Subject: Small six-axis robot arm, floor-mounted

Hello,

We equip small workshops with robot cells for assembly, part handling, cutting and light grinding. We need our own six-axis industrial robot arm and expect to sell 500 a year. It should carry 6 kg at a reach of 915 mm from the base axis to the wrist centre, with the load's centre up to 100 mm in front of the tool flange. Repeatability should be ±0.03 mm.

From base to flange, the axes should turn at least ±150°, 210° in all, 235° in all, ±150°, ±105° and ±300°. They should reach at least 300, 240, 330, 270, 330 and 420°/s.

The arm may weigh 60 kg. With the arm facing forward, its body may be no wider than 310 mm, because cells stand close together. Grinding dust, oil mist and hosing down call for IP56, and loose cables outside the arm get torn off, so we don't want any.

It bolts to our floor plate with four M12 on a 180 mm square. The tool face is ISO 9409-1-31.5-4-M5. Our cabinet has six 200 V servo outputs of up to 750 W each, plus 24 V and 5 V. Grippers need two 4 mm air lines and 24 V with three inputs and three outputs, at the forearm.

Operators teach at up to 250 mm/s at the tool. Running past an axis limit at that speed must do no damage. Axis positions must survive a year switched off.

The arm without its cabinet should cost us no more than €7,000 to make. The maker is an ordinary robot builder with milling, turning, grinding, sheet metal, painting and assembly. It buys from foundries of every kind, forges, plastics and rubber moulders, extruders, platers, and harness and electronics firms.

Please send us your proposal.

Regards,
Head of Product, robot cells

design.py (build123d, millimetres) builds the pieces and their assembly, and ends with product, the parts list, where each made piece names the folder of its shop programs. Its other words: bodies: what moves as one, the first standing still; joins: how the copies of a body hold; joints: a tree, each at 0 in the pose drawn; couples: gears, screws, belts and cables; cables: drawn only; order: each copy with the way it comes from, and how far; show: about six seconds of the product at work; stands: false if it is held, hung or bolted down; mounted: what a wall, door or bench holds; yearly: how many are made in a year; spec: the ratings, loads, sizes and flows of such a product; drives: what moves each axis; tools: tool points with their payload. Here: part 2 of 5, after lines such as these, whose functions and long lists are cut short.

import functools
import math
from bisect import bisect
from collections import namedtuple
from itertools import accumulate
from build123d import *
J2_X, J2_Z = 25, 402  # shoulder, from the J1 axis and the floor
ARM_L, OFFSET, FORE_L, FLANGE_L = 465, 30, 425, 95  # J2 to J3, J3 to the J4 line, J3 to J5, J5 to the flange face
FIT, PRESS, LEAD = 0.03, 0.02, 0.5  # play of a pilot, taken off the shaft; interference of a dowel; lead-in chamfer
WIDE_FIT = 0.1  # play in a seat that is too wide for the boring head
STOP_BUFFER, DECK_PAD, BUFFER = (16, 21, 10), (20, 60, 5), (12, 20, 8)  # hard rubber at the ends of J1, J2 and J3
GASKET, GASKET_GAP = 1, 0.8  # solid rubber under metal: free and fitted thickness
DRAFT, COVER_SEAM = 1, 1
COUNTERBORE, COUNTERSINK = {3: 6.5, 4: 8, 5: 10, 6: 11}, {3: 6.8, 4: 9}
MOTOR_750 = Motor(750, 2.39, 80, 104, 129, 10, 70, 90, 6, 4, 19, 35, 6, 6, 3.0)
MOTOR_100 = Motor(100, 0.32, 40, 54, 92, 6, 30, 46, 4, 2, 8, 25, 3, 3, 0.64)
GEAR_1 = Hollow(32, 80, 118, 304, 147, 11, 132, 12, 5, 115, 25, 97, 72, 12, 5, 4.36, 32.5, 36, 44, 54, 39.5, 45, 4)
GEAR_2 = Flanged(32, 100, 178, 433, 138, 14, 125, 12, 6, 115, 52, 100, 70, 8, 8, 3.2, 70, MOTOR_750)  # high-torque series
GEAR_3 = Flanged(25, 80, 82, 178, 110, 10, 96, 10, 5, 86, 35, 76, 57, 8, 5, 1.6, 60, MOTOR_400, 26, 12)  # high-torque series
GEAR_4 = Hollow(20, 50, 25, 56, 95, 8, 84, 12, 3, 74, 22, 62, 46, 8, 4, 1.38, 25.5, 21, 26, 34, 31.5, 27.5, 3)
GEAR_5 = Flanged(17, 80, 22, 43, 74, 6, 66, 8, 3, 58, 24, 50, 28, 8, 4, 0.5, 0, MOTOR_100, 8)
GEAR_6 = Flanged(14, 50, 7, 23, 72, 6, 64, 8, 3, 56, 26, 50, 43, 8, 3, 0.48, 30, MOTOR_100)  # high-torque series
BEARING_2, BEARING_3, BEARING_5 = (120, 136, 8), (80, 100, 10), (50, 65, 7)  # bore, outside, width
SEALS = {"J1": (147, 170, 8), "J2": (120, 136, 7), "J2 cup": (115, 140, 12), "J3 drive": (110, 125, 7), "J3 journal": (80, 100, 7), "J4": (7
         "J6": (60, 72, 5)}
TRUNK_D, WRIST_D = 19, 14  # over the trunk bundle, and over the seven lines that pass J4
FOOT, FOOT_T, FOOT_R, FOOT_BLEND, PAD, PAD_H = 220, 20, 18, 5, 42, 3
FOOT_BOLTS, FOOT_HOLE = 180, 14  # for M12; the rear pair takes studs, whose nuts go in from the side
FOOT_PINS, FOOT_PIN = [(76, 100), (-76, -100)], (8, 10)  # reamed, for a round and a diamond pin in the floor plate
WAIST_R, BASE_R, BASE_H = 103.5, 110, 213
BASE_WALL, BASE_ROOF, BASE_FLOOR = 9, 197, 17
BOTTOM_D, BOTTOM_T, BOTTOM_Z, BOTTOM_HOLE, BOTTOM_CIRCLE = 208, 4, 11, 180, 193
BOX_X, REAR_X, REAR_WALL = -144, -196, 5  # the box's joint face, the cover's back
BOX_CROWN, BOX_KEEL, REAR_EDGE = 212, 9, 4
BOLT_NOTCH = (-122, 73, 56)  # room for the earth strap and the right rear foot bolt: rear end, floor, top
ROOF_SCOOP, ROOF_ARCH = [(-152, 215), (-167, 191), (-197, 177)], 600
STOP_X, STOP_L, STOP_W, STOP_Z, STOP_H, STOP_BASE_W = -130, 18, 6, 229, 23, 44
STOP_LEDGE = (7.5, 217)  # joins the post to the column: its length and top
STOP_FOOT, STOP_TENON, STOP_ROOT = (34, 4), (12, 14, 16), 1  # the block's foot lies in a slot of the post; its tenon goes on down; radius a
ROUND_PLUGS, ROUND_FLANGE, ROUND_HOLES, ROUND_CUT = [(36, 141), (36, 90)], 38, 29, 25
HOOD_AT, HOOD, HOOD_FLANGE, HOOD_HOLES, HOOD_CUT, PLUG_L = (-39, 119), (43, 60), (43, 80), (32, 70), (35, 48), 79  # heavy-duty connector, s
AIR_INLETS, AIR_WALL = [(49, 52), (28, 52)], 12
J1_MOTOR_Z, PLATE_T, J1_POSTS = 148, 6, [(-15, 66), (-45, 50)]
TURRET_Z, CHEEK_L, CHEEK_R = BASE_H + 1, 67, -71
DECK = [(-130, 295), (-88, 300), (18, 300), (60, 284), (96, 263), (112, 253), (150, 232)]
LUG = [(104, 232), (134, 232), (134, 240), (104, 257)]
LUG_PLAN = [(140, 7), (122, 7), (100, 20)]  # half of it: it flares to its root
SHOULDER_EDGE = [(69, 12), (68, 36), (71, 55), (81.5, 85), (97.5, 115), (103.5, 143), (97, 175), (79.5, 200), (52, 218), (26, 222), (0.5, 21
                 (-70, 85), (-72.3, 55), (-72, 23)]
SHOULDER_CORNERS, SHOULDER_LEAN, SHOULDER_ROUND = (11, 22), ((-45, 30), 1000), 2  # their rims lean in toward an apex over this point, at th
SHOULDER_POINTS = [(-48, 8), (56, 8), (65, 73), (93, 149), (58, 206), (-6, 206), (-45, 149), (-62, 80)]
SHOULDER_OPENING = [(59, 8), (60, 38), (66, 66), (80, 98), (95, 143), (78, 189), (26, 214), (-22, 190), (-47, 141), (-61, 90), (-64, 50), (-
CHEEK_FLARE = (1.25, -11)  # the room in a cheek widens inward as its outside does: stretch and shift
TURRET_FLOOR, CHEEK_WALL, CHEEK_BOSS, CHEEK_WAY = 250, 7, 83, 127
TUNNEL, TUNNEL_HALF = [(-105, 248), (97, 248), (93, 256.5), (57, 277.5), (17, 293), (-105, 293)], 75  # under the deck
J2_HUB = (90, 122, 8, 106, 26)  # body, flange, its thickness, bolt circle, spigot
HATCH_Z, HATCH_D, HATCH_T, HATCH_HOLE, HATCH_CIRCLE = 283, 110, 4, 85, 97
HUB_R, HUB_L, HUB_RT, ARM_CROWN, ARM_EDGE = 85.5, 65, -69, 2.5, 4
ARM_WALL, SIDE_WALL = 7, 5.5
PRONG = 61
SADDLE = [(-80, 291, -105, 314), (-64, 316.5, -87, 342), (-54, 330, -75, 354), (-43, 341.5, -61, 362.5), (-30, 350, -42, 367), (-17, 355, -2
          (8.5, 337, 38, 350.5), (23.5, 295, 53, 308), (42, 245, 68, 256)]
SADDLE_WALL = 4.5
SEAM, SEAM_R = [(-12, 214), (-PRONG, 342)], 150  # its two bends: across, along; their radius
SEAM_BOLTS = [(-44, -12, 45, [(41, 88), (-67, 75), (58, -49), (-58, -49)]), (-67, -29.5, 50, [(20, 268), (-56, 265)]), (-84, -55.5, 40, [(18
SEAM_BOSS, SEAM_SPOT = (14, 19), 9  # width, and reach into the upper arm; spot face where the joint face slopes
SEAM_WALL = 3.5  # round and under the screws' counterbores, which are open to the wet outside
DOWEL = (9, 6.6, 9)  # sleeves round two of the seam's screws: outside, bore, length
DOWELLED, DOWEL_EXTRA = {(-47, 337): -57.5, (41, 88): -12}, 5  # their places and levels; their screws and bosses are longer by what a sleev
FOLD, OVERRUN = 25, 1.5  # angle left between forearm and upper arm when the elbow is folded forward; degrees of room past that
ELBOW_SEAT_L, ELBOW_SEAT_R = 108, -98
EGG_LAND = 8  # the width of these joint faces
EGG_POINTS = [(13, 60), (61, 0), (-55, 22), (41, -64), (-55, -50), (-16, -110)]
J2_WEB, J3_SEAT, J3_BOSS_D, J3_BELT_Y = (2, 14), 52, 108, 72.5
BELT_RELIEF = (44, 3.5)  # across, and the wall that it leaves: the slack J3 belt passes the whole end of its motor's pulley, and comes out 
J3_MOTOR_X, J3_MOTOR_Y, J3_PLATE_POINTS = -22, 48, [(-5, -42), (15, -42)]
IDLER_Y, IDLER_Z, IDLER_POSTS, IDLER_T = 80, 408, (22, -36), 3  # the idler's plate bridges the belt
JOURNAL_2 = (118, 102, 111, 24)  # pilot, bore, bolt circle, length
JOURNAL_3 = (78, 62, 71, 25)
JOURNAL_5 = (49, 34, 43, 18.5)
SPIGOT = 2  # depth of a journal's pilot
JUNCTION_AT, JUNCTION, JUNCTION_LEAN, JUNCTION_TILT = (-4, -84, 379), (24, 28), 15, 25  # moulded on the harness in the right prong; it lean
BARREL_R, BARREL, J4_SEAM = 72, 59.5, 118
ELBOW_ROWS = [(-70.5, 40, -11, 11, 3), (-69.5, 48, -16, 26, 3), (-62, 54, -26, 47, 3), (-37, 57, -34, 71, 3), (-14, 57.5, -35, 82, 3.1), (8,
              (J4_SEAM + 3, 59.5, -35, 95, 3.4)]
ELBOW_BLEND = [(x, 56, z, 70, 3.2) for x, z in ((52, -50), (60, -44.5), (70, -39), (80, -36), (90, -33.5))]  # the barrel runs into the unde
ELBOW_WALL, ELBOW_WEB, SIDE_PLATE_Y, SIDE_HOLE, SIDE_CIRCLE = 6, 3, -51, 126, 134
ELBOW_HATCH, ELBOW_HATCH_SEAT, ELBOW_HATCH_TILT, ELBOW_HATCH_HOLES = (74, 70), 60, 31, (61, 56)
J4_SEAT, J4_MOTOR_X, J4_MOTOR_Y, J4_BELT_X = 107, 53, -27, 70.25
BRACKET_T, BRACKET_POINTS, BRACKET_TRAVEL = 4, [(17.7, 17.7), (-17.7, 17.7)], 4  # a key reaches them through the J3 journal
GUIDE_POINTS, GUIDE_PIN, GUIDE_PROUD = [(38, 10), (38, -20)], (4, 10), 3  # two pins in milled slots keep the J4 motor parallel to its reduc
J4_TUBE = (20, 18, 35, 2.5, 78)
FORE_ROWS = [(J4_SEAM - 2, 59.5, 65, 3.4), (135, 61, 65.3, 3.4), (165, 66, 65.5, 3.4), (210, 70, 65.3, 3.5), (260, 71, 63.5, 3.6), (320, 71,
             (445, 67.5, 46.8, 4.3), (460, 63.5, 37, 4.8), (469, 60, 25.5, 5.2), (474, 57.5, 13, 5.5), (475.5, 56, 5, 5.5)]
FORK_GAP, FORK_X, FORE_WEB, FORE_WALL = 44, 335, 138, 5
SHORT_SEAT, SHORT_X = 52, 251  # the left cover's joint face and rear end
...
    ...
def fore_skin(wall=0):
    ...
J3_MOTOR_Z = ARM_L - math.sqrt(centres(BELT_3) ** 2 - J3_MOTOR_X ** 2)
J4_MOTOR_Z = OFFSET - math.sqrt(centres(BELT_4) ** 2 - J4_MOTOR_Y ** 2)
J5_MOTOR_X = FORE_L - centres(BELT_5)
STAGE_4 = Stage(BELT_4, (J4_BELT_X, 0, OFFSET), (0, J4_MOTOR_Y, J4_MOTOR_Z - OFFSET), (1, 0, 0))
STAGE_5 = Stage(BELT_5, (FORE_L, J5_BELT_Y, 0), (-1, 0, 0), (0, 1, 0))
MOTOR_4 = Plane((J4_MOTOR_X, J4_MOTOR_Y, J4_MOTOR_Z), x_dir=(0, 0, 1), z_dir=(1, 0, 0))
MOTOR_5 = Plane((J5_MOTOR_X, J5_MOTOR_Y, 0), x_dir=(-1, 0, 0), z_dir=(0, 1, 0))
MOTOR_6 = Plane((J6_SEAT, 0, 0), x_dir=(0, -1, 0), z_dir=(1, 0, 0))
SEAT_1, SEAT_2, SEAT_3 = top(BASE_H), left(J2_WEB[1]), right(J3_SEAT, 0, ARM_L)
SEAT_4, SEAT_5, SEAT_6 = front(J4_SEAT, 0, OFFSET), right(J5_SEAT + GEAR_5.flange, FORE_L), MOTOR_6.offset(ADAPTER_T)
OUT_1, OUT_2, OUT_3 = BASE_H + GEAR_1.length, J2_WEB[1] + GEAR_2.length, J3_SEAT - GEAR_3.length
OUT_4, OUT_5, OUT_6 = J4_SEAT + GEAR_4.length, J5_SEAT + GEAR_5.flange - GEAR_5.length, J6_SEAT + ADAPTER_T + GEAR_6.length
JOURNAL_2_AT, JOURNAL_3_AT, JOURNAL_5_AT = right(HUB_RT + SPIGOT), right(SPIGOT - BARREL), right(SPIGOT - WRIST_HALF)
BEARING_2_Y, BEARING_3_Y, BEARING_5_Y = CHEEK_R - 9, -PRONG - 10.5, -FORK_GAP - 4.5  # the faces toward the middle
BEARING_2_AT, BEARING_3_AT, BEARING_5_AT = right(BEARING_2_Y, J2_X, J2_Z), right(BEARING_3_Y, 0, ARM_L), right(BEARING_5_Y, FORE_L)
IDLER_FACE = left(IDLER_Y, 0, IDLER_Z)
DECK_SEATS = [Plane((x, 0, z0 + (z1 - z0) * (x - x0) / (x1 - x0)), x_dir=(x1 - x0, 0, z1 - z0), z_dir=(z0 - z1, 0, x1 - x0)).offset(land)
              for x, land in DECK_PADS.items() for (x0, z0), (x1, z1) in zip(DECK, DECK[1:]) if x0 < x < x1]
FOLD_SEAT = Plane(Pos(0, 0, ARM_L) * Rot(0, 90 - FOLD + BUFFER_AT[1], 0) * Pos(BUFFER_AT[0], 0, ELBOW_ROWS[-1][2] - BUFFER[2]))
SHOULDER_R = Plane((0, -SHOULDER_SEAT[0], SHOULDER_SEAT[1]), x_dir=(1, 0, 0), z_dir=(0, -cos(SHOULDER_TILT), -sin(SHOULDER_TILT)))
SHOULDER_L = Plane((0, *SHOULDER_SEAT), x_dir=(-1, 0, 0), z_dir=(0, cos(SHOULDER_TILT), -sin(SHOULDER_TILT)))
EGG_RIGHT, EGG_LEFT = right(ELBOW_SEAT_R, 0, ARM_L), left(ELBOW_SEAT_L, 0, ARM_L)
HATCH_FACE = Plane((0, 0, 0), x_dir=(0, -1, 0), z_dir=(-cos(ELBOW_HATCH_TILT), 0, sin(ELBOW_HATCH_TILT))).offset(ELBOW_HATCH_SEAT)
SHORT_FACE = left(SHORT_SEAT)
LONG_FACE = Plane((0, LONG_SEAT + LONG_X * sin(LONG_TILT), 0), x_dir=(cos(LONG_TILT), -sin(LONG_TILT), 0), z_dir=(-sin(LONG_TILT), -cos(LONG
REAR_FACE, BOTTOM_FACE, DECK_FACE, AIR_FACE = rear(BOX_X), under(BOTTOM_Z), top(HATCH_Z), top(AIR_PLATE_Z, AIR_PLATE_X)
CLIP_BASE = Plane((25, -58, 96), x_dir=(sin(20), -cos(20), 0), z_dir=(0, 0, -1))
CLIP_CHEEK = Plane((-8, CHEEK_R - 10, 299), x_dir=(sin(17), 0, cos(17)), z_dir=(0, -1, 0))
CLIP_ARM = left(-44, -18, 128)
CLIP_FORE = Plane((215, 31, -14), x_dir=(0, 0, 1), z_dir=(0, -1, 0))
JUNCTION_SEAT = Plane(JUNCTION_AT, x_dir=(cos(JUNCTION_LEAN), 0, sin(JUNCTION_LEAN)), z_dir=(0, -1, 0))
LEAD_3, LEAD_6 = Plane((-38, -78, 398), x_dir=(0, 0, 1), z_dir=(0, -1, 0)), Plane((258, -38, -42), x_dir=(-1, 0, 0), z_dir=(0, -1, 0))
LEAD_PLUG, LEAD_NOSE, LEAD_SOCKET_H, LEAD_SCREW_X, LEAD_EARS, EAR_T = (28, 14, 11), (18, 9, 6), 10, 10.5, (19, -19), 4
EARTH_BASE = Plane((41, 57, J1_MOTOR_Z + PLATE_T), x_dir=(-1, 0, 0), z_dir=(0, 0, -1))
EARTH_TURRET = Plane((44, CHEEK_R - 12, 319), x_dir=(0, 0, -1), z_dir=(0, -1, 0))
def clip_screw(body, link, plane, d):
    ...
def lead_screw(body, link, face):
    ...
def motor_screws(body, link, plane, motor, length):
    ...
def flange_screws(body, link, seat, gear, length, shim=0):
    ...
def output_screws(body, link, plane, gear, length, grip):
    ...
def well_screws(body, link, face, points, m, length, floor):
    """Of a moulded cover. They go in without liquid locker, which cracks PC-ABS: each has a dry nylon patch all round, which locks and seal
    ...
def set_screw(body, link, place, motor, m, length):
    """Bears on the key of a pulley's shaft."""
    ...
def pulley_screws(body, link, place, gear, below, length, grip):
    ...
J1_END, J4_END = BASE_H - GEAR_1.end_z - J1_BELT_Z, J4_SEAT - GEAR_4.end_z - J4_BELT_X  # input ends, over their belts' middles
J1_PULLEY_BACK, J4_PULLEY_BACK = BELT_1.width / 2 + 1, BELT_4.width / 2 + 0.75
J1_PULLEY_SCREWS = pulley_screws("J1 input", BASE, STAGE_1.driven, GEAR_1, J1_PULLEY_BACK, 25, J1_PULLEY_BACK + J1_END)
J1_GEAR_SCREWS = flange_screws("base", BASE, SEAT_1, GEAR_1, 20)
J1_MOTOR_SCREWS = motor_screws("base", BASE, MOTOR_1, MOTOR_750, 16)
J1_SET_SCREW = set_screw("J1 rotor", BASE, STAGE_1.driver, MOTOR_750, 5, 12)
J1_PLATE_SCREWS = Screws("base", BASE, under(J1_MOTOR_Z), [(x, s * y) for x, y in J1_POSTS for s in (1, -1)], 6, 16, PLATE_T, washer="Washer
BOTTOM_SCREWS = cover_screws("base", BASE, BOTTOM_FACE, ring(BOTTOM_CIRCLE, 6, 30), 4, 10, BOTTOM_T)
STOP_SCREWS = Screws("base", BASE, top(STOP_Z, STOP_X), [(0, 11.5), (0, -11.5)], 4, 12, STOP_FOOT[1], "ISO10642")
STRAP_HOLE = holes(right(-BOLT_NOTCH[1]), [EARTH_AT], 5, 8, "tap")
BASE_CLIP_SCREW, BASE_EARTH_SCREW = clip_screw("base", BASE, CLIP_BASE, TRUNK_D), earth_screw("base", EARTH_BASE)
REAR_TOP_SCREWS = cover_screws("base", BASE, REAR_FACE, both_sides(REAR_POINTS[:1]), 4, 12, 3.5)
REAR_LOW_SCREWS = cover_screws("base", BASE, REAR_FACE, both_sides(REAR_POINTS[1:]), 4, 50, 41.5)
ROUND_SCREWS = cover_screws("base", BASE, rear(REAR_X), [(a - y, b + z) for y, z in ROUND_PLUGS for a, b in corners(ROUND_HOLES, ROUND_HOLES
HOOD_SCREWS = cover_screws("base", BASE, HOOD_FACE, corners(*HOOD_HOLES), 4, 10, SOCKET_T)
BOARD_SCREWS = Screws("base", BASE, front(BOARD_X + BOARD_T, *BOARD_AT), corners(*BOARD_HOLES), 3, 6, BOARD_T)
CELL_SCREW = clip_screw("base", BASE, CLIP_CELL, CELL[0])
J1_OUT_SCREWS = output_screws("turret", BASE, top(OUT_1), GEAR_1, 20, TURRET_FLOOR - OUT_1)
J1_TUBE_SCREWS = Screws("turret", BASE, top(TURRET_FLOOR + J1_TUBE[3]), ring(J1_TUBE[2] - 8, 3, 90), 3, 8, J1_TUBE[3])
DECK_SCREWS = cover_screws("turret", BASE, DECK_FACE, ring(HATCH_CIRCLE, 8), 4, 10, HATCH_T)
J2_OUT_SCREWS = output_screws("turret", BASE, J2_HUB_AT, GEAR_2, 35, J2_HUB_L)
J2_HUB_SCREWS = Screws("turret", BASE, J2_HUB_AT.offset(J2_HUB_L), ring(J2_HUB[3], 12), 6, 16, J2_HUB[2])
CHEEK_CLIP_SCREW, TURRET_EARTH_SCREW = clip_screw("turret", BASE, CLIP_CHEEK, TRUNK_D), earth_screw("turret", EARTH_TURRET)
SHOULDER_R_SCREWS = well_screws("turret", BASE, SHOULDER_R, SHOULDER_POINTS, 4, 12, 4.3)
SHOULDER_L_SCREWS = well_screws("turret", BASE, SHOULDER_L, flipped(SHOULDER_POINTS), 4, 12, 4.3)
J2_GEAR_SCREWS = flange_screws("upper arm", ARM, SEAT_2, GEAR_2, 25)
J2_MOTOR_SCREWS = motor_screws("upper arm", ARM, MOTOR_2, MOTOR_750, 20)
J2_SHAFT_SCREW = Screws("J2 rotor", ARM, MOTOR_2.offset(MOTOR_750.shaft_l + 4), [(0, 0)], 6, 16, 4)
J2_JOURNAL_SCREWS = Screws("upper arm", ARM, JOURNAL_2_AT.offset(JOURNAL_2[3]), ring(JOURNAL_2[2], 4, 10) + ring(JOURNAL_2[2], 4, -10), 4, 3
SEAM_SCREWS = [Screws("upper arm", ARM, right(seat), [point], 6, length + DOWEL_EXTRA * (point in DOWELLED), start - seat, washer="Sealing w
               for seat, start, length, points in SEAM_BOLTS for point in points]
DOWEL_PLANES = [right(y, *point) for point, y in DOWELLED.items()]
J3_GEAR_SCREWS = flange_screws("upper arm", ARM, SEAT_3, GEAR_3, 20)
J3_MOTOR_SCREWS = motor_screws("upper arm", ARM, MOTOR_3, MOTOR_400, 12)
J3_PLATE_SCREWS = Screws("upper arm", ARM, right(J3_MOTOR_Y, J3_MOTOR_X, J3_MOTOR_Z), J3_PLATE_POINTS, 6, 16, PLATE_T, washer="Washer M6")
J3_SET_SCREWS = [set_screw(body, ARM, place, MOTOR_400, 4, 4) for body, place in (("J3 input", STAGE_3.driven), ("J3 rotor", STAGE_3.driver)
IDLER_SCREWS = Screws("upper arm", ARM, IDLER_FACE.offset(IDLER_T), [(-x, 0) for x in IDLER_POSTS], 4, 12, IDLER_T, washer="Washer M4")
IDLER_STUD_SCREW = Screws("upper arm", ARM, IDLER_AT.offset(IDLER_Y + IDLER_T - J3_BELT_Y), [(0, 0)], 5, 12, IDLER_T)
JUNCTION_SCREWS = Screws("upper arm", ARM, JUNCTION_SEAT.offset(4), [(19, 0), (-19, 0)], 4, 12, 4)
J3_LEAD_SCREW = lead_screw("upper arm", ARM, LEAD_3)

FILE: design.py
ARM_CLIP_SCREW = clip_screw("upper arm", ARM, CLIP_ARM, TRUNK_D)
EGG_R_SCREWS = well_screws("upper arm", ARM, EGG_RIGHT, EGG_POINTS, 4, 12, 4.3)
EGG_L_SCREWS = well_screws("upper arm", ARM, EGG_LEFT, flipped(EGG_POINTS), 4, 12, 4.3)

J3_OUT_SCREWS = output_screws("elbow", ELBOW, right(OUT_3), GEAR_3, 16, 8.5)
J4_PULLEY_SCREWS = pulley_screws("J4 input", ELBOW, STAGE_4.driven, GEAR_4, J4_PULLEY_BACK, 16, J4_PULLEY_BACK + J4_END)
J4_GEAR_SCREWS = flange_screws("elbow", ELBOW, SEAT_4, GEAR_4, 16)
J4_MOTOR_SCREWS = motor_screws("elbow", ELBOW, MOTOR_4, MOTOR_100, 10)
J4_SET_SCREW = set_screw("J4 rotor", ELBOW, STAGE_4.driver, MOTOR_100, 3, 4)
BRACKET_SCREWS = Screws("elbow", ELBOW, right(ELBOW_WEB - BRACKET_T), BRACKET_POINTS, 4, 10, BRACKET_T, washer="Washer M4")
SIDE_PLATE_SCREWS = Screws("elbow", ELBOW, right(SIDE_PLATE_Y - 5), ring(SIDE_CIRCLE, 8, 22.5), 3, 12, 5)
J3_JOURNAL_SCREWS = Screws("elbow", ELBOW, JOURNAL_3_AT.offset(JOURNAL_3[3]), ring(JOURNAL_3[2], 6, 30), 4, 35, JOURNAL_3[3])
ELBOW_HATCH_SCREWS = well_screws("elbow", ELBOW, HATCH_FACE, corners(*ELBOW_HATCH_HOLES), 3, 8, 3.3)

J4_OUT_SCREWS = output_screws("forearm", FORE, front(OUT_4), GEAR_4, 16, FORE_WEB - OUT_4)
J4_TUBE_SCREWS = Screws("forearm", FORE, front(FORE_WEB + J4_TUBE[3]), ring(J4_TUBE[2] - 7, 3, 90), 3, 8, J4_TUBE[3])
FORE_CLIP_SCREW = clip_screw("forearm", FORE, CLIP_FORE, WRIST_D)
LEAD_SOCKET_SCREWS = Screws("forearm", FORE, LEAD_6.offset(EAR_T - LEAD_SOCKET_H), [(x, 0) for x in LEAD_EARS], 4, 10, EAR_T)
J6_LEAD_SCREW = lead_screw("forearm", FORE, LEAD_6)
J5_GEAR_SCREWS = Screws("forearm", FORE, left(J5_SEAT + 3, FORE_L), ring(GEAR_5.circle, GEAR_5.count, 180 / GEAR_5.count), 3, 8, 3)
J5_MOTOR_SCREWS = motor_screws("forearm", FORE, MOTOR_5, MOTOR_100, 10)
J5_PLATE_SCREWS = Screws("forearm", FORE, MOTOR_5.offset(J5_PLATE_T), corners(*J5_PLATE_HOLES), 4, 10, J5_PLATE_T, washer="Washer M4")
J5_SET_SCREWS = [set_screw(body, FORE, place, MOTOR_100, 3, 4) for body, place in (("J5 input", STAGE_5.driven), ("J5 rotor", STAGE_5.driver))]
AIR_PLATE_SCREWS = Screws("forearm", FORE, AIR_FACE.offset(GASKET_GAP + AIR_PLATE[2]), corners(*AIR_HOLES), 3, 10, GASKET_GAP + AIR_PLATE[2], "ISO10642")
AIR_PLUGS = Screws("forearm", FORE, AIR_PLATE_SCREWS.plane, AIR_PORTS, 6, 5, 0, "ISO4026")  # taken out for a gripper's fittings
TOP_PLUG = Screws("forearm", FORE, top(TOP_PLUG_Z, TOP_PLUG_X), [(0, 0)], 6, 5, 0, "ISO4026")
SHORT_SCREWS = well_screws("forearm", FORE, SHORT_FACE, flipped(SHORT_POINTS), 3, 8, 2.8)
LONG_SCREWS = well_screws("forearm", FORE, LONG_FACE, LONG_POINTS, 3, 8, 2.8)

J5_OUT_SCREWS = output_screws("wrist", WRIST, right(OUT_5), GEAR_5, 12, OUT_5 - WRIST_WEB)
J5_JOURNAL_SCREWS = Screws("wrist", WRIST, JOURNAL_5_AT.offset(JOURNAL_5[3] - 3), ring(JOURNAL_5[2], 4, 45), 3, 20, JOURNAL_5[3] - 3)  # sunk, clear of the J6 leads
J6_MOTOR_SCREWS = motor_screws("wrist", WRIST, MOTOR_6, MOTOR_100, 10)
J6_SHAFT_SCREW = Screws("J6 rotor", WRIST, MOTOR_6.offset(MOTOR_100.shaft_l + 2), [(0, 0)], 3, 8, 2)
J6_GEAR_SCREWS = flange_screws("wrist", WRIST, SEAT_6, GEAR_6, 20, ADAPTER_T)
J6_OUT_SCREWS = output_screws("flange", WRIST, front(OUT_6), GEAR_6, 16, 11)


# ---------------------------------------------------------------- Link castings. Each is its form less its hollow; `stock` stands on the faces that are machined
def posts(plane, points, d, start, end):
    return [raised(plane, disc(d, *p), start, end) for p in points]


def column(wall, z0, z1):
    """The waisted pedestal."""
    arc = Edge.make_three_point_arc((BASE_R - wall, 0, FOOT_T - 2), (WAIST_R - wall, 0, (FOOT_T + BASE_H) / 2), (BASE_R - wall, 0, BASE_H))
    ends = [arc @ 1, Vector(BASE_R - wall, 0, BASE_H + 9), Vector(0, 0, BASE_H + 9), Vector(0, 0, 0), Vector(BASE_R - wall, 0, 0), arc @ 0]
    return whole(Solid.revolve(Face(Wire([arc, *(Edge.make_line(a, b) for a, b in zip(ends, ends[1:]))])), 360, Axis.Z) & block(-200, 200, -200, 200, z0, z1))


def foot_blend():
    """The column runs into the foot."""
    r, z = BASE_R - 1.5, FOOT_T - 1.5
    arc = Edge.make_three_point_arc((r + FOOT_BLEND + 2, 0, z), (r + 2.3, 0, z + 2.3), (r, 0, z + FOOT_BLEND + 2))
    ends = [arc @ 1, Vector(r - 3, 0, z), arc @ 0]
    return Solid.revolve(Face(Wire([arc, *(Edge.make_line(a, b) for a, b in zip(ends, ends[1:]))])), 360, Axis.Z)


def bolt_notch(wall=0):
    """In the box's right flank."""
    x, y, z = BOLT_NOTCH

    def outline(grow, y):
        face = polygon([(x - grow, 12), (-40, 12), (-40, z + grow), (x + 7 - grow, z + grow)])
        return (right(y) * face.fillet_2d(7, face.vertices())).outer_wire()
    return Solid.make_loft([outline(wall / 2, wall - y), outline(wall / 2 + 3, -y - 25)], ruled=True)


def pedestal_form(stock=0):
    with BuildPart() as form:
        with BuildSketch(front(BOX_X - stock)):
            add(box_outline())
        extrude(amount=stock - BOX_X - 30)
        add(bolt_notch(), mode=Mode.SUBTRACT)
        add(column(0, FOOT_T - 2, BASE_H + stock))
        foot, rim = (drafted(right(0), polygon([(x, z + FOOT_T / 2 - 4) for x, z in corners(FOOT + 2, FOOT_T + more)]), FOOT) for more in (10, 30))
        plan = raised(top(0), panel(FOOT + 2.2, FOOT, FOOT_R), -stock, 2 * FOOT_T)
        add([foot & plan, foot_blend() & rim & plan])
        ramp = [(FOOT / 2 - PAD - z, z) for z in (-5, PAD_H)]
        relief = polygon([*ramp, *flipped(ramp[::-1])])
        add([raised(plane, relief, -FOOT, FOOT) for plane in (right(0), front(0))], mode=Mode.SUBTRACT)  # it stands on four pads
        with BuildSketch(top(BASE_ROOF, STOP_X)):
            RectangleRounded(STOP_L, STOP_BASE_W, 2)
        extrude(amount=STOP_Z + stock - BASE_ROOF)
        with BuildSketch(top(BASE_ROOF, STOP_X + STOP_LEDGE[0] / 2)):
            RectangleRounded(STOP_L + STOP_LEDGE[0], STOP_BASE_W, 2)
        extrude(amount=STOP_LEDGE[1] - BASE_ROOF)
    return form.part


def pedestal_hollow(stock=0):
    with BuildPart() as hollow:
        with BuildSketch(front(BOX_X - stock - 1)):
            add(box_outline(BASE_WALL))
        extrude(amount=stock - BOX_X - 29)
        add([bolt_notch(13), block(-200, 0, -99, 99, BASE_ROOF, 250), *posts(REAR_FACE, REAR_LOW_SCREWS.points, 13, -14, stock + 2)], mode=Mode.SUBTRACT)
        add(column(BASE_WALL, BASE_FLOOR, BASE_ROOF))
        add(posts(top(0), J1_PLATE_SCREWS.points, 18, J1_MOTOR_Z + PLATE_T - stock, BASE_H), mode=Mode.SUBTRACT)  # carry the J1 motor's plate
        add([*posts(EARTH_BASE, [(0, 0)], 14, EARTH_BASE.origin.Z - BASE_H, stock), *posts(BOTTOM_FACE, BOTTOM_SCREWS.points, 12, -12, 0)], mode=Mode.SUBTRACT)
        add([*posts(CLIP_BASE, BASE_CLIP_SCREW.points, 14, -12, 0), raised(CLIP_BASE, panel(30, 10, 2, BASE_CLIP_SCREW.points[0][0] + 15), -11, -2)], mode=Mode.SUBTRACT)  # for the harness tie
    return hollow.part


PEDESTAL_BORES = [Bore(SEAT_1, [(GEAR_1.body, BASE_H - BASE_ROOF + 1, LEAD)]), Bore(under(0), [(BOTTOM_D, BOTTOM_Z, 0), (BOTTOM_HOLE, BASE_FLOOR + 1, 0)])]
STOP_SLOT, STOP_MORTISE = Pocket(top(STOP_Z, STOP_X), STOP_L + 16, STOP_FOOT[0], 6.5, 0.5, STOP_FOOT[1]), Pocket(top(STOP_Z - STOP_FOOT[1], STOP_X), *STOP_TENON[:2], 4, 0.5, STOP_TENON[2] + 1)
PEDESTAL_MARK = zero_mark((BASE_R - 2, 0, BASE_H), X, Z)
PEDESTAL_HOLES = [*J1_GEAR_SCREWS.tapped(), *STOP_SCREWS.tapped(), *J1_PLATE_SCREWS.tapped(), *BOTTOM_SCREWS.tapped(), *REAR_TOP_SCREWS.tapped(), *REAR_LOW_SCREWS.tapped(),
                  *holes(under(0), corners(FOOT_BOLTS, FOOT_BOLTS), FOOT_HOLE, FOOT_T + 1), *holes(under(0), FOOT_PINS, *FOOT_PIN, "ream"), *STRAP_HOLE, *BASE_CLIP_SCREW.tapped(), *BASE_EARTH_SCREW.tapped()]


def make_pedestal():
    with BuildPart() as pedestal:
        add(pedestal_form())
        add(pedestal_hollow(), mode=Mode.SUBTRACT)
        add(tools(PEDESTAL_BORES + PEDESTAL_HOLES), mode=Mode.SUBTRACT)
        add(tools([STOP_SLOT, STOP_MORTISE, PEDESTAL_MARK]), mode=Mode.SUBTRACT)
    return pedestal.part


def shoulder_opening():
    face = Face(Wire([Edge.make_spline(SHOULDER_OPENING), Edge.make_line(SHOULDER_OPENING[-1], SHOULDER_OPENING[0])]))
    return face.fillet_2d(12, face.vertices())


def shoulder_outline(wall=0):
    """A cover's edge: one curve, which runs into the ledge with round corners."""
    curve = Edge.make_spline(SHOULDER_EDGE, tangents=[(0, 1), (0, -1)], scale=False)
    points = [Vector(p) + Vector(Z).cross(curve.tangent_at(Vector(p))) * wall for p in SHOULDER_EDGE]
    ledge = [Vector(x + r, COVER_SEAM + wall) for (x, _), r in ((SHOULDER_EDGE[-1], SHOULDER_CORNERS[1]), (SHOULDER_EDGE[0], -SHOULDER_CORNERS[0]))]
    return Face(Wire([Edge.make_spline(points, tangents=[(0, 1), (0, -1)], scale=False), Edge.make_tangent_arc(points[-1], (0, -1), ledge[0]), Edge.make_line(*ledge),
                      Edge.make_tangent_arc(ledge[1], (1, 0), points[0])]))


def shoulder_recess():
    """What is milled off a cheek for its cover: the ledge's ends turn up round the cover's corners, and die away in the skin."""
    x1, x0 = SHOULDER_EDGE[0][0] + COVER_SEAM, SHOULDER_EDGE[-1][0] - COVER_SEAM
    face = polygon([(x0, 0), (x1, 0), (x1, 40), (170, 40), (170, 270), (-170, 270), (-170, 40), (x0, 40)])
    for x, r in zip((x1, x0), SHOULDER_CORNERS):
        face = face.fillet_2d(r + COVER_SEAM, [face.vertices().sort_by_distance((x, 0, 0))[0]])
    return face


def turret_form(stock=0):
    with BuildPart() as form:
        add(turret_skin())
        add(prism(polygon([*DECK, (150, 520), (-130, 520)]), CHEEK_R, CHEEK_L), mode=Mode.SUBTRACT)
        recess = raised(SHOULDER_R, shoulder_recess(), stock, 80)
        add([recess, recess.mirror(Plane.XZ)], mode=Mode.SUBTRACT)
        split(bisect_by=top(TURRET_Z - stock))
        add(raised(DECK_SEATS[1], panel(DECK_PAD[0] + 2, DECK_PAD[1] + 2, 2.5), -4, 0))
        outline = polygon(LUG)
        outline = outline.fillet_2d(2.5, outline.vertices().group_by(Axis.X)[-1])
        add(drafted(right(0), outline, LUG_PLAN[-1][1], 3) & raised(top(0), polygon(about_x(LUG_PLAN)), TURRET_Z, 300))  # meets the stop block's buffers just past the range of J1
    return form.part


def turret_hollow(stock=0):
    (stretch, shift), mouth = CHEEK_FLARE, shoulder_opening().outer_wire()
    with BuildPart() as hollow:
        root = mouth.transform_geometry(Matrix([[stretch, 0, 0, shift], [0, 1, 0, 0], [0, 0, 1, -60]]))
        cheek = SHOULDER_R * whole(Solid.make_loft([root, mouth], ruled=True).fuse(raised(top(0), shoulder_opening(), 0, stock + 1)))
        add(cheek & block(-200, 200, CHEEK_R - CHEEK_WALL, -200, 0, 600))
        add(cheek.mirror(Plane.XZ) & block(-200, 200, CHEEK_L + CHEEK_WALL, 200, 0, 600))
        crown = polygon([(-99, J2_Z - 20), (J2_X, J2_Z - 20), (J2_X + 35, J2_Z - 72), (150, J2_Z - 72), (150, 520), (-99, 520)])  # above and in front, the bearing's boss runs into the wall
        add([prism(outline, BEARING_2_Y - BEARING_2[2] - 5, 0) for outline in (disc(BEARING_2[1] + 14, J2_X, J2_Z), crown)], mode=Mode.SUBTRACT)
        add(rod_y(J2_HUB[1], 0, CHEEK_BOSS + stock, J2_X, J2_Z), mode=Mode.SUBTRACT)
        add([*posts(CLIP_CHEEK, CHEEK_CLIP_SCREW.points, 11, -9, stock), *posts(EARTH_TURRET, [(0, 0)], 11, -9, stock)], mode=Mode.SUBTRACT)
        tunnel = prism(polygon(TUNNEL), -TUNNEL_HALF - 12, TUNNEL_HALF + 12)
        add(tunnel & rod_z(2 * (BASE_R - BASE_WALL), 0, 400) & block(-200, 200, -TUNNEL_HALF, TUNNEL_HALF, 0, 400))
        add(tunnel & block(-38, 38, -TUNNEL_HALF - 7, TUNNEL_HALF + 7, 270, 400))  # the harness passes into the cheek
        add([*posts(SHOULDER_R, SHOULDER_POINTS, 12, -15, stock + 2), *posts(SHOULDER_L, flipped(SHOULDER_POINTS), 12, -15, stock + 2)], mode=Mode.SUBTRACT)
        add(rod_y(CHEEK_WAY, CHEEK_BOSS + stock + 1, CHEEK_BOSS + 50, J2_X, J2_Z))
        add([rod_z(HATCH_D, HATCH_Z - 7, 300), rod_z(HATCH_D + 12, HATCH_Z - 4, 300), *posts(DECK_FACE, DECK_SCREWS.points, 9, -11.5, 0), rod_z(HATCH_HOLE - 3, 0, TURRET_FLOOR + stock)], mode=Mode.SUBTRACT)
    return hollow.part


J1_TUBE_PILOT = GEAR_1.shaft + 3
TURRET_BORES = [Bore(under(TURRET_Z), [(SEALS["J1"][1], 9, LEAD), (GEAR_1.od + 3, OUT_1 - TURRET_Z - 2.5, 0), (GEAR_1.out, OUT_1 - TURRET_Z, LEAD), (J1_TUBE_PILOT, TURRET_FLOOR - TURRET_Z + 1, 0)]),
                Bore(top(DECK[1][1]), [(HATCH_D, DECK[1][1] - HATCH_Z, 0), (HATCH_HOLE, DECK[1][1] - HATCH_Z + 8, 0)]),
                Bore(left(CHEEK_BOSS, J2_X, J2_Z), [(J2_HUB[0], CHEEK_BOSS - CHEEK_L + 1, LEAD)]),
                Bore(left(CHEEK_R, J2_X, J2_Z), [(BEARING_2[1] + WIDE_FIT, CHEEK_R - BEARING_2_Y + BEARING_2[2], LEAD), (CHEEK_WAY, 47, 0)])]
TURRET_GROOVE, DRAIN = Groove(BEARING_2_AT, BEARING_2[1]), Pocket(top(HATCH_Z, HATCH_D / 2), 30, 20, 8.5, 8, 0)  # water runs out of the hatch's well at the front
TURRET_MARKS = [zero_mark((BASE_R - 2, 0, TURRET_Z), X, DOWN), top_mark(J2_X, CHEEK_R, J2_Z + HUB_R - 6, 10)]
TURRET_HOLES = [*J1_OUT_SCREWS.passing(), *J1_TUBE_SCREWS.tapped(TURRET_FLOOR - OUT_1 + 0.2), *DECK_SCREWS.tapped(), *J2_HUB_SCREWS.tapped(), *CHEEK_CLIP_SCREW.tapped(),
                *TURRET_EARTH_SCREW.tapped(), *SHOULDER_R_SCREWS.tapped(), *SHOULDER_L_SCREWS.tapped()]

def make_turret():
    with BuildPart() as turret:
        add(turret_form())
        add(turret_hollow(), mode=Mode.SUBTRACT)
        add(tools(TURRET_BORES + TURRET_HOLES), mode=Mode.SUBTRACT)
        add(tools([TURRET_GROOVE, DRAIN, *TURRET_MARKS]), mode=Mode.SUBTRACT)
    return turret.part


def seam_outline(shift=0):
    """All that lies to the right of the arm's joint face, which is moved left by shift; seen from the front."""
    (y0, z0), (y1, z1) = bends = [(y + shift, z) for y, z in SEAM]
    face = polygon([(y0, -99), *bends, (y1, ARM_L + 99), (-150, ARM_L + 99), (-150, -99)])
    return face.fillet_2d(SEAM_R, face.vertices().filter_by_position(Axis.Y, z0 - 1, z1 + 1))


@functools.cache
def saddle(wall=0):
    """The room over the fork's floor, which runs on past the prongs; with a wall, the floor as well."""
    def across(x, z, edge_x, edge_z):
        middle, rise, half = Vector(x, 0, z), Vector(edge_x - x, 0, edge_z - z), PRONG + 5 + wall
        up, r = rise.normalized(), (PRONG ** 2 + rise.length ** 2) / (2 * rise.length)
        a, b = (middle + up * (r - math.sqrt((r + wall) ** 2 - half ** 2)) + Vector(0, y, 0) for y in (-half, half))
        ends = [b, b + up * 45, a + up * 45, a]
        return Wire([Edge.make_three_point_arc(a, middle - up * wall, b), *(Edge.make_line(p, q) for p, q in zip(ends, ends[1:]))])
    return Solid.make_loft([across(*row) for row in even(SADDLE, 22)])


def fork(y0, y1, wall=0):
    """The gap between the prongs."""
    return whole((saddle(wall) + block(-120, 120, -99, 99, 395, 620)) & block(-99, 99, y0, y1, 0, 600))


def corner_radius(b, h, n):
    """How far the corners of a section stand from its middle."""
    p = 2 * n / (n - 2)
    return (b ** p + h ** p) ** (1 / p)


def folded_forearm(wall=0):
    """What it sweeps as it turns about J4; the prongs' front edges are eased for it."""
    rim = Edge.make_spline([(J4_SEAM - 30, PRONG - 2 + wall), *((x, corner_radius(b, h, n) + wall) for x, b, h, n in FORE_ROWS[:5])])
    ends = [rim @ 1, Vector((rim @ 1).X, 0), Vector((rim @ 0).X, 0), rim @ 0]
    swept = Solid.revolve(Face(Wire([rim, *(Edge.make_line(a, b) for a, b in zip(ends, ends[1:]))])), 360, Axis.X)
    return Pos(0, 0, ARM_L) * Rot(0, 90 - FOLD + OVERRUN, 0) * Pos(0, 0, OFFSET) * Rot(90, 0, 0) * swept


@functools.cache
def arm_form(stock=0):
    """Upper arm and arm side as one body, with the fork still filled."""
    with BuildPart() as form:
        add([arm_beam(), rod_y(2 * HUB_R, HUB_RT - stock, HUB_L), prism(Pos(0, ARM_L) * egg(), ELBOW_SEAT_R - stock, ELBOW_SEAT_L + stock)])
    return form.part


def upper_arm_form(stock=0):
    with BuildPart() as form:
        add(arm_form(stock))
        add(raised(front(0), seam_outline(-stock), -120, 120), mode=Mode.SUBTRACT)
        add(fork(-PRONG - 4, PRONG), mode=Mode.SUBTRACT)
        add(folded_forearm() & block(0, 99, PRONG - 1, 99, 0, ARM_L), mode=Mode.SUBTRACT)
        add([rod_y(J3_BOSS_D, J3_SEAT - stock, PRONG + 1, 0, ARM_L), raised(FOLD_SEAT, panel(BUFFER[0] + 1, BUFFER[1] + 1, 2), -7, 0)])
    return form.part


def arm_side_form(stock=0):
    with BuildPart() as form:
        add(arm_form(stock))
        add(raised(front(0), seam_outline(stock), -120, 120), mode=Mode.INTERSECT)
        add(folded_forearm(), mode=Mode.SUBTRACT)
    return form.part


def wall_boss(width, x, z, rise):
    """The outline of a boss that runs out into a wall, in the direction (x, rise)."""
    return Pos(x, z) * Rot(0, 0, math.degrees(math.atan2(rise, x))) * panel(width + 40, width, width / 2 - 0.1, 20)


def seam_bosses():
    """Each runs from the wall of the arm side into the upper arm, and leans on the front or rear wall. It is wider round its screw's head."""
    width, reach = SEAM_BOSS
    return [prism(wall_boss(across, x, z, min(z, 0)), -99, end) for seat, start, _, points in SEAM_BOLTS for x, z in points
            for across, end in ((width, start + reach + DOWEL_EXTRA * ((x, z) in DOWELLED)), (COUNTERBORE[6] + 2 * SEAM_WALL, seat + SEAM_WALL))]


def egg_bosses(plane, points, width=12):
    """For an elbow cover's screws. The two above J3 stand off the wall, and run out into it."""
    return [raised(plane, wall_boss(width, x, z, z) if z > 0 else disc(width, x, z), -13, 9) for x, z in points]


@functools.cache
def arm_hollow(stock=0):
    inner = PRONG + SIDE_WALL
    with BuildPart() as hollow:
        add([arm_beam(SIDE_WALL), rod_y(2 * (HUB_R - ARM_WALL), HUB_RT + 14, J2_WEB[0] + 1), prism(Pos(0, ARM_L) * egg(EGG_LAND), ELBOW_SEAT_R - stock - 1, ELBOW_SEAT_L + stock + 1)])
        add(arm_beam(BELT_RELIEF[1]) & rod_y(BELT_RELIEF[0], J3_MOTOR_Y, ELBOW_SEAT_L, J3_MOTOR_X, J3_MOTOR_Z))
        add([fork(-inner, inner, SADDLE_WALL), rod_y(GEAR_2.od + 18, J2_WEB[0] + 1, 99), *seam_bosses()], mode=Mode.SUBTRACT)
        add([folded_forearm(SADDLE_WALL) & block(0, 99, side * PRONG, side * 99, 0, ARM_L) for side in (1, -1)], mode=Mode.SUBTRACT)
        add([rod_y(MOTOR_750.corner + 2, J2_WEB[0] - stock, 9), rod_y(BEARING_3[1] + 12, -PRONG, BEARING_3_Y - BEARING_3[2] - 4, 0, ARM_L),
             *egg_bosses(EGG_RIGHT, EGG_POINTS), *egg_bosses(EGG_LEFT, flipped(EGG_POINTS)),
             *posts(J3_PLATE_SCREWS.seat, J3_PLATE_POINTS, 12, -44, stock), *posts(IDLER_FACE, IDLER_SCREWS.points, 12, PRONG + 1 - IDLER_Y, stock),
             *posts(JUNCTION_SEAT, JUNCTION_SCREWS.points, 12, JUNCTION_AT[1] + PRONG + 1, stock), *posts(CLIP_ARM, ARM_CLIP_SCREW.points, 11, -12, stock)], mode=Mode.SUBTRACT)
        add(prism(panel(101, 101, 1) & disc(MOTOR_750.corner + 3), HUB_RT - stock - 1, HUB_RT + 15))  # the J2 motor and the harness go in here
    return hollow.part


def dowel_holes(side):
    """side: 1 for the upper arm, where they are tight, -1 for the arm side, where they slide."""
    return [Drilled(plane.offset(2 * side).origin, plane.z_dir * -side, DOWEL[0] + (-PRESS if side > 0 else FIT), DOWEL[2] / 2 + 3, "ream") for plane in DOWEL_PLANES]


SEAM_SPOTS = [hole for _, start, _, points in SEAM_BOLTS[1:] for hole in holes(right(start - 6), [p for p in points if p not in DOWELLED], SEAM_SPOT, 6, "flat")]
UPPER_ARM_BORES = [Bore(left(HUB_L), [(SEALS["J2 cup"][1], HUB_L - J2_WEB[1], LEAD), (GEAR_2.spigot, HUB_L - J2_WEB[0] + 1, LEAD)]), Bore(SEAT_3, [(GEAR_3.spigot, PRONG + SIDE_WALL - J3_SEAT + 1, LEAD)])]
UPPER_ARM_HOLES = [*SEAM_SPOTS, *dowel_holes(1), *(hole for screws in SEAM_SCREWS for hole in screws.tapped()), *J2_GEAR_SCREWS.tapped(11.2), *J2_MOTOR_SCREWS.tapped(12.2), *J3_GEAR_SCREWS.tapped(14.7),
                   *J3_PLATE_SCREWS.tapped(), *IDLER_SCREWS.tapped(), *EGG_L_SCREWS.tapped()]
ARM_SIDE_BORES = [Bore(right(HUB_RT), [(JOURNAL_2[0], SPIGOT, LEAD), (90, SPIGOT + 1, 0)]), Bore(left(-PRONG, 0, ARM_L), [(BEARING_3[1] + FIT, -PRONG - BEARING_3_Y + BEARING_3[2], LEAD), (BEARING_3[1] - 6, 26, 0)])]
ARM_SIDE_HOLES = [*dowel_holes(-1), *(hole for screws in SEAM_SCREWS for hole in screws.passing(max(17, screws.plane.origin.Y - HUB_RT + 2))), *J2_JOURNAL_SCREWS.tapped(12.2), *JUNCTION_SCREWS.tapped(),
                  *EGG_R_SCREWS.tapped(), *ARM_CLIP_SCREW.tapped()]
ARM_SIDE_GROOVE = Groove(BEARING_3_AT, BEARING_3[1])
# The notches of J2 line up with the arm upright, those of J3 with the forearm square to it
ARM_SIDE_MARK, UPPER_ARM_MARK = zero_mark((0, HUB_RT, HUB_R - 6), Z, RIGHT), zero_mark((0, PRONG, ARM_L + BARREL_R - 2.5), Z, RIGHT)


def make_upper_arm():
    with BuildPart() as arm:
        add(upper_arm_form())
        add(arm_hollow(), mode=Mode.SUBTRACT)
        add(tools(UPPER_ARM_BORES), mode=Mode.SUBTRACT)
        add(tools([*UPPER_ARM_HOLES, UPPER_ARM_MARK]), mode=Mode.SUBTRACT)
    return arm.part


def make_arm_side():
    with BuildPart() as side:
        add(arm_side_form())
        add(arm_hollow(), mode=Mode.SUBTRACT)
        add(tools(ARM_SIDE_BORES), mode=Mode.SUBTRACT)
        add(tools([*ARM_SIDE_HOLES, ARM_SIDE_GROOVE, ARM_SIDE_MARK]), mode=Mode.SUBTRACT)
    return side.part


def barrel(radius, y0, y1):
    """A drum about y, with draft from its middle."""
    return right(0) * Solid.revolve(half_section([(0, -y1), (2 * radius + 1 - 2 * y1 * sin(DRAFT), -y1), (2 * radius + 1, 0), (2 * radius + 1 + 2 * y0 * sin(DRAFT), -y0), (0, -y0)]), 360, Axis.Z)


@functools.cache
def elbow_form(stock=0):
    with BuildPart() as form:
        add([elbow_skin(), barrel(BARREL_R, -BARREL, BARREL + stock)])
        add(body([(x, z0, z1, -b, b, n) for x, b, z0, z1, n in ELBOW_BLEND], ALONG_X, count=6))
        if stock < ELBOW_ROWS[-1][0] - J4_SEAM:
            split(bisect_by=rear(J4_SEAM + stock))
    return form.part


def elbow_hollow(stock=0):
    with BuildPart() as hollow:
        add([elbow_skin(ELBOW_WALL), rod_y(2 * (BARREL_R - ELBOW_WALL), SIDE_PLATE_Y, 29)])
        split(bisect_by=rear(J4_SEAT - 10))
        cup = [(0, ELBOW_WEB - stock), (98, ELBOW_WEB - stock), (98, ELBOW_WEB + 2), (104, ELBOW_WEB + 2), (104, 26), (126, 29), (138, 37), (138, 70), (0, 70)]  # round the J3 reducer
        way = rod_x(30, J4_MOTOR_X - 3, J4_SEAT, J4_MOTOR_Y - GUIDE_PROUD, J4_MOTOR_Z)  # for the J4 motor's pulley, as its bracket is lifted over the pins
        add([left(0) * Solid.revolve(half_section(cup), 360, Axis.Z), rod_y(2 * (BARREL_R + ELBOW_WALL), SIDE_PLATE_Y + 9, -70) - way,
             raised(HATCH_FACE, panel(ELBOW_HATCH[0] + 12, ELBOW_HATCH[1] + 12, 12), -5.5, 40), *posts(HATCH_FACE, ELBOW_HATCH_SCREWS.points, 8, -9, 0)], mode=Mode.SUBTRACT)
    return hollow.part


ELBOW_BORES = [Bore(left(BARREL), [(SEALS["J3 drive"][1], BARREL - J3_SEAT + 8.5, LEAD), (GEAR_3.od + 3, BARREL - J3_SEAT + 17, 0), (GEAR_3.body + 6, BARREL - OUT_3 - 2.5, 0), (GEAR_3.out, BARREL - OUT_3, LEAD),
                                   (36, BARREL - ELBOW_WEB + 1, 0)]),
               Bore(right(-BARREL), [(2 * BARREL_R + 1, BARREL + SIDE_PLATE_Y, 0), (SIDE_HOLE, BARREL + SIDE_PLATE_Y + 10, LEAD)]),
               Bore(front(J4_SEAM, 0, OFFSET), [(GEAR_4.od + 2, J4_SEAM - J4_SEAT, 0), (GEAR_4.body, J4_SEAM - J4_SEAT + 11, LEAD)])]
ELBOW_POCKETS = [Pocket(HATCH_FACE, *ELBOW_HATCH, 7, 22, 0), Pocket(HATCH_FACE, ELBOW_HATCH[0] - 24, ELBOW_HATCH[1] - 14, 10, 5, 6.5)]
ELBOW_MARKS = [zero_mark((0, BARREL, BARREL_R - 2.5), Z, Y), zero_mark((J4_SEAM, 0, ELBOW_ROWS[-1][2] + 2), DOWN, X)]
ELBOW_HOLES = [*J3_OUT_SCREWS.passing(OUT_3 - ELBOW_WEB - J3_OUT_SCREWS.grip), *J4_GEAR_SCREWS.tapped(10.2), *BRACKET_SCREWS.tapped(), *SIDE_PLATE_SCREWS.tapped(), *ELBOW_HATCH_SCREWS.tapped(),
               *holes(right(ELBOW_WEB), GUIDE_POINTS, GUIDE_PIN[0] - PRESS, GUIDE_PIN[1] - GUIDE_PROUD + 1, "ream")]


def make_elbow_housing():
    with BuildPart() as housing:
        add(elbow_form())
        add(elbow_hollow(), mode=Mode.SUBTRACT)
        add(tools(ELBOW_BORES), mode=Mode.SUBTRACT)
        add(tools(ELBOW_POCKETS + ELBOW_MARKS + ELBOW_HOLES), mode=Mode.SUBTRACT)
    return housing.part


FORE_X = J4_SEAM + 1.5


def short_region(start, shift=0):
    return raised(SHORT_FACE, polygon([(-SHORT_X - shift, -80), (-SHORT_X - shift, 80), (-500, 80), (-500, -80)]), start, 40)


def long_region(start, shift=0):
    return raised(LONG_FACE, polygon([(LONG_X + shift, -80), (500, -80), (500, 80), (LONG_X + shift, 80)]), start, 40)


J5_BOSS_AT = Plane(LONG_FACE.intersect(Axis(BEARING_5_AT.origin, Y)), x_dir=LONG_FACE.x_dir, z_dir=LONG_FACE.z_dir)


def forearm_form(stock=0):
    with BuildPart() as form:
        add(fore_skin())
        split(bisect_by=front(FORE_X - stock))
        add([short_region(stock), long_region(stock), raised(top(0), panel(300, 2 * FORK_GAP, 5, FORK_X + 150), -80, 80)], mode=Mode.SUBTRACT)
        add(raised(J5_BOSS_AT, disc(J5_BOSS[0] + 2 * stock), -2, J5_BOSS[1]))  # round the J5 bearing, under the long cover
    return form.part


def forearm_hollow(stock=0):
    with BuildPart() as hollow:
        add(fore_skin(FORE_WALL) & block(FORE_WEB - 2, FORK_X - 6, -80, 80, -80, 80))
        add([block(SHORT_X - 6, 400, J5_MOTOR_Y - 6, 80, -80, 80), rod_x(58, 0, FORE_WEB + stock), *posts(LONG_FACE, LONG_POINTS[:4], 11, -11, 30),
             *posts(CLIP_FORE, FORE_CLIP_SCREW.points, 14, -40, stock), raised(AIR_FACE, panel(AIR_PLATE[0] + 8, AIR_PLATE[1] + 8, 9), -4, 20)], mode=Mode.SUBTRACT)
        add([*posts(AIR_FACE, AIR_PLATE_SCREWS.points, 8, -10, 0), *posts(TOP_PLUG.plane, TOP_PLUG.points, 12, -12.5, 5), *posts(LEAD_SOCKET_SCREWS.seat, LEAD_SOCKET_SCREWS.points, 12, -13, stock)], mode=Mode.SUBTRACT)
        add([raised(LEAD_SOCKET_SCREWS.seat, panel(7, 24, 2, x, 12), -12, -2) for x in LEAD_EARS], mode=Mode.SUBTRACT)  # ribs stand the lead socket's posts on the floor
        add(prism(panel(54, 46, 5, J5_MOTOR_X - 4), 0, J5_MOTOR_Y + stock + 1))  # the J5 motor goes in here
    return hollow.part


FOREARM_BORES = [Bore(rear(FORE_X), [(SEALS["J4"][1], OUT_4 - FORE_X - 2.5, LEAD), (GEAR_4.out, OUT_4 - FORE_X, LEAD), (J4_TUBE[0] + 3, FORE_WEB - FORE_X + 1, 0)]),
                 Bore(front(FORK_X), [(FORK_CAP[0], FORK_CAP[1], LEAD), (FORK_CAP[0] - 2, 7, 0)]),
                 Bore(left(SHORT_SEAT, FORE_L), [(GEAR_5.od + 2, SHORT_SEAT - J5_SEAT, 0), (GEAR_5.body, SHORT_SEAT - FORK_GAP + 1, LEAD)]),
                 Bore(BEARING_5_AT.offset(BEARING_5[2] + 3.5), [(J5_BOSS[0] + 2, 3.5, 0), (BEARING_5[1] + FIT, BEARING_5[2] + 3.5, LEAD), (SEALS["J5 journal"][1], BEARING_5[2] + 9, LEAD)])]
FOREARM_POCKETS = [Pocket(left(J5_MOTOR_Y, J5_MOTOR_X - 1), 66, 78, 7, SHORT_SEAT - J5_MOTOR_Y + 1, 0), Pocket(AIR_FACE, AIR_PLATE[0] + 0.6, AIR_PLATE[1] + 0.6, 6.3, 6, 0),
                   Pocket(AIR_FACE, AIR_BOSS[0] + 1, AIR_BOSS[1] + 1, 6.5, 1, 11)]
FOREARM_MARKS = [zero_mark((FORE_X, 0, 2 - FORE_ROWS[0][2]), DOWN, BACK), top_mark(FORE_L, FORK_GAP, WRIST_R - 2, 8)]
FOREARM_HOLES = [*J4_OUT_SCREWS.passing(), *FORE_CLIP_SCREW.tapped(), *J4_TUBE_SCREWS.tapped(FORE_WEB - OUT_4 + 0.2), *J5_GEAR_SCREWS.tapped(5.2), *J5_PLATE_SCREWS.tapped(6.2), *AIR_PLATE_SCREWS.tapped(),
                 *SHORT_SCREWS.tapped()[:2], *SHORT_SCREWS.tapped(8.2)[2:], *LONG_SCREWS.tapped()[:4], *LONG_SCREWS.tapped(11.5)[4:], *LEAD_SOCKET_SCREWS.tapped(),
                 *holes(TOP_PLUG.plane.offset(2), TOP_PLUG.points, TOP_PLUG_SEAT, 2, "flat"), *TOP_PLUG.tapped()]


def make_forearm():
    with BuildPart() as forearm:
        add(forearm_form())
        add(forearm_hollow(), mode=Mode.SUBTRACT)
        add(tools(FOREARM_BORES + FOREARM_POCKETS), mode=Mode.SUBTRACT)
        add(tools(FOREARM_MARKS + FOREARM_HOLES), mode=Mode.SUBTRACT)
    return forearm.part


def wrist_form(stock=0):
    with BuildPart() as form:
        with BuildSketch():
            with BuildLine():
                FilletPolyline((WRIST_TAIL, 0), (WRIST_TAIL + 2, WRIST_TAIL_D / 2), (0, WRIST_TAIL_D / 2), radius=14)
                Polyline((0, WRIST_TAIL_D / 2), (10, NOSE_R), (NOSE_X + stock, NOSE_R), (NOSE_X + stock, 0), (WRIST_TAIL, 0))
            make_face()
        revolve(axis=Axis.X)
        Cylinder(WRIST_R, 2 * (WRIST_HALF + stock), rotation=(90, 0, 0))
    return form.part


def wrist_hollow(stock=0):
    with BuildPart() as hollow:
        with BuildSketch(front(WRIST_TAIL + 9)):
            RectangleRounded(2 * (WRIST_WEB - 2), 44, 7)  # the J6 motor
            with Locations((-24, 0)):
                RectangleRounded(18, 14, 4)  # and its leads
        extrude(amount=J6_SEAT + stock + 1 - WRIST_TAIL - 9)
        add(rod_y(60, -30, WRIST_WEB - 2, -4))
    return hollow.part


WRIST_BORES = [Bore(front(NOSE_X), [(GEAR_6.od, NOSE_X - J6_SEAT, LEAD), (40, NOSE_X - J6_SEAT + 1, 0)]),
               Bore(left(WRIST_HALF), [(SEALS["J5"][1], 5.5, LEAD), (GEAR_5.body + 2, WRIST_HALF - OUT_5 - 2.5, 0), (GEAR_5.out, WRIST_HALF - OUT_5, LEAD), (18, WRIST_HALF - WRIST_WEB + 3, 0)]),
               Bore(right(-WRIST_HALF), [(JOURNAL_5[0], SPIGOT, LEAD), (WRIST_WAY, WRIST_HALF - 20, 0)])]
WRIST_MARKS = [zero_mark((0, WRIST_HALF, WRIST_R - 2), Z, Y), zero_mark((NOSE_X, 0, NOSE_R - 2), Z, X)]
WRIST_HOLES = [*holes(right(WRIST_WEB - 3), [(0, 0)], WRIST_WAY - 0.25, 3, "flat"), *J6_GEAR_SCREWS.tapped(), *J5_OUT_SCREWS.passing(), *J5_JOURNAL_SCREWS.tapped()]


def make_wrist_body():
    with BuildPart() as wrist:
        add(wrist_form())
        add(wrist_hollow(), mode=Mode.SUBTRACT)
        add(tools(WRIST_BORES), mode=Mode.SUBTRACT)
        add(tools(WRIST_MARKS + WRIST_HOLES), mode=Mode.SUBTRACT)
    return wrist.part


# ---------------------------------------------------------------- Covers. Each is built on its joint face, with z outward; the rear one is cast, the others are moulded shells
def on_face(face, link=Location()):
    return link * face.location


def lug(point, centre, d, height):
    """A boss that runs out to the wall, away from the centre."""
    way = Vector(point) - Vector(centre)
    return Pos(*point) * Rot(0, 0, math.degrees(math.atan2(way.Y, way.X))) * Solid.extrude_taper(top(-5) * panel(d + 18, d, d / 2 - 0.1, 9), Vector(0, 0, height + 5), -2)


def rear_cover_shell(wall, start, end):
    """Outside or inside of the rear cover, under its hollowed roof."""
    def outline(z, grow):
        return Pos(0, 0, z) * box_outline(wall + grow).outer_wire()
    depth = BOX_X - REAR_X
    with BuildPart() as shell:
        add(Solid.make_loft([outline(-4, -0.15), outline(depth + 4, 2)], ruled=True))
        arc = Edge.make_three_point_arc(*[(z - wall * k, BOX_X - x - wall * (1.2 - k)) for (x, z), k in zip(ROOF_SCOOP, (0.25, 0.7, 1))])
        ends = [arc @ 1, Vector((arc @ 1).X - 1, depth + 9), Vector(230, depth + 9), Vector(230, (arc @ 0).Y - 2), arc @ 0]
        scoop, centre = front(0) * Face(Wire([arc, *(Edge.make_line(a, b) for a, b in zip(ends, ends[1:]))])), Axis((0, BOX_CROWN - ROOF_ARCH, 0), (0, 0, 1))
        add(Solid.revolve(scoop.rotate(centre, -15), 30, centre), mode=Mode.SUBTRACT)
        add(block(-150, 150, 0, 250, start, end), mode=Mode.INTERSECT)
    return shell.part


REAR_AT, REAR_DEPTH = on_face(REAR_FACE, BASE), BOX_X - REAR_X
AIR_INLET_HOLES = holes(top(REAR_DEPTH), flipped(AIR_INLETS), 6, AIR_WALL + 0.2, "thread")
SOCKET_HOLES = [*ROUND_SCREWS.tapped(0, REAR_AT), *HOOD_SCREWS.tapped(0, REAR_AT)]
REAR_COVER_HOLES = [*REAR_TOP_SCREWS.passing(12, REAR_AT), *REAR_LOW_SCREWS.passing(10, REAR_AT), *SOCKET_HOLES, *BOARD_SCREWS.tapped(0, REAR_AT), *CELL_SCREW.tapped(0, REAR_AT), *AIR_INLET_HOLES]
REAR_COVER_CUTS = [*(Bore(top(REAR_DEPTH, -y, z), [(ROUND_CUT, REAR_WALL + 1, 0)]) for y, z in ROUND_PLUGS), Pocket(top(REAR_DEPTH, -HOOD_AT[0], HOOD_AT[1]), *HOOD_CUT, 6.5, 1, REAR_WALL + 1)]


REAR_STUDS = [(h.at, d) for drilled, d in ((BOARD_SCREWS.tapped(0, REAR_AT), 8), (CELL_SCREW.tapped(0, REAR_AT), 10), (holes(top(REAR_DEPTH - AIR_WALL), flipped(AIR_INLETS), 0, 0), 15)) for h in drilled]

def rear_cover_form(stock=0):
    with BuildPart() as form:
        add(rear_cover_shell(0, GASKET_GAP - stock, REAR_DEPTH))
        back, roof = form.faces().sort_by(Axis.Z)[-1], form.faces().filter_by(GeomType.TORUS)[0]
        fillet([*back.edges(), *(edge for edge in roof.edges() if edge not in back.edges())], REAR_EDGE)
        if stock:
            add(rear_cover_shell(REAR_EDGE + 0.5, REAR_DEPTH - REAR_EDGE, REAR_DEPTH + stock))
    return form.part
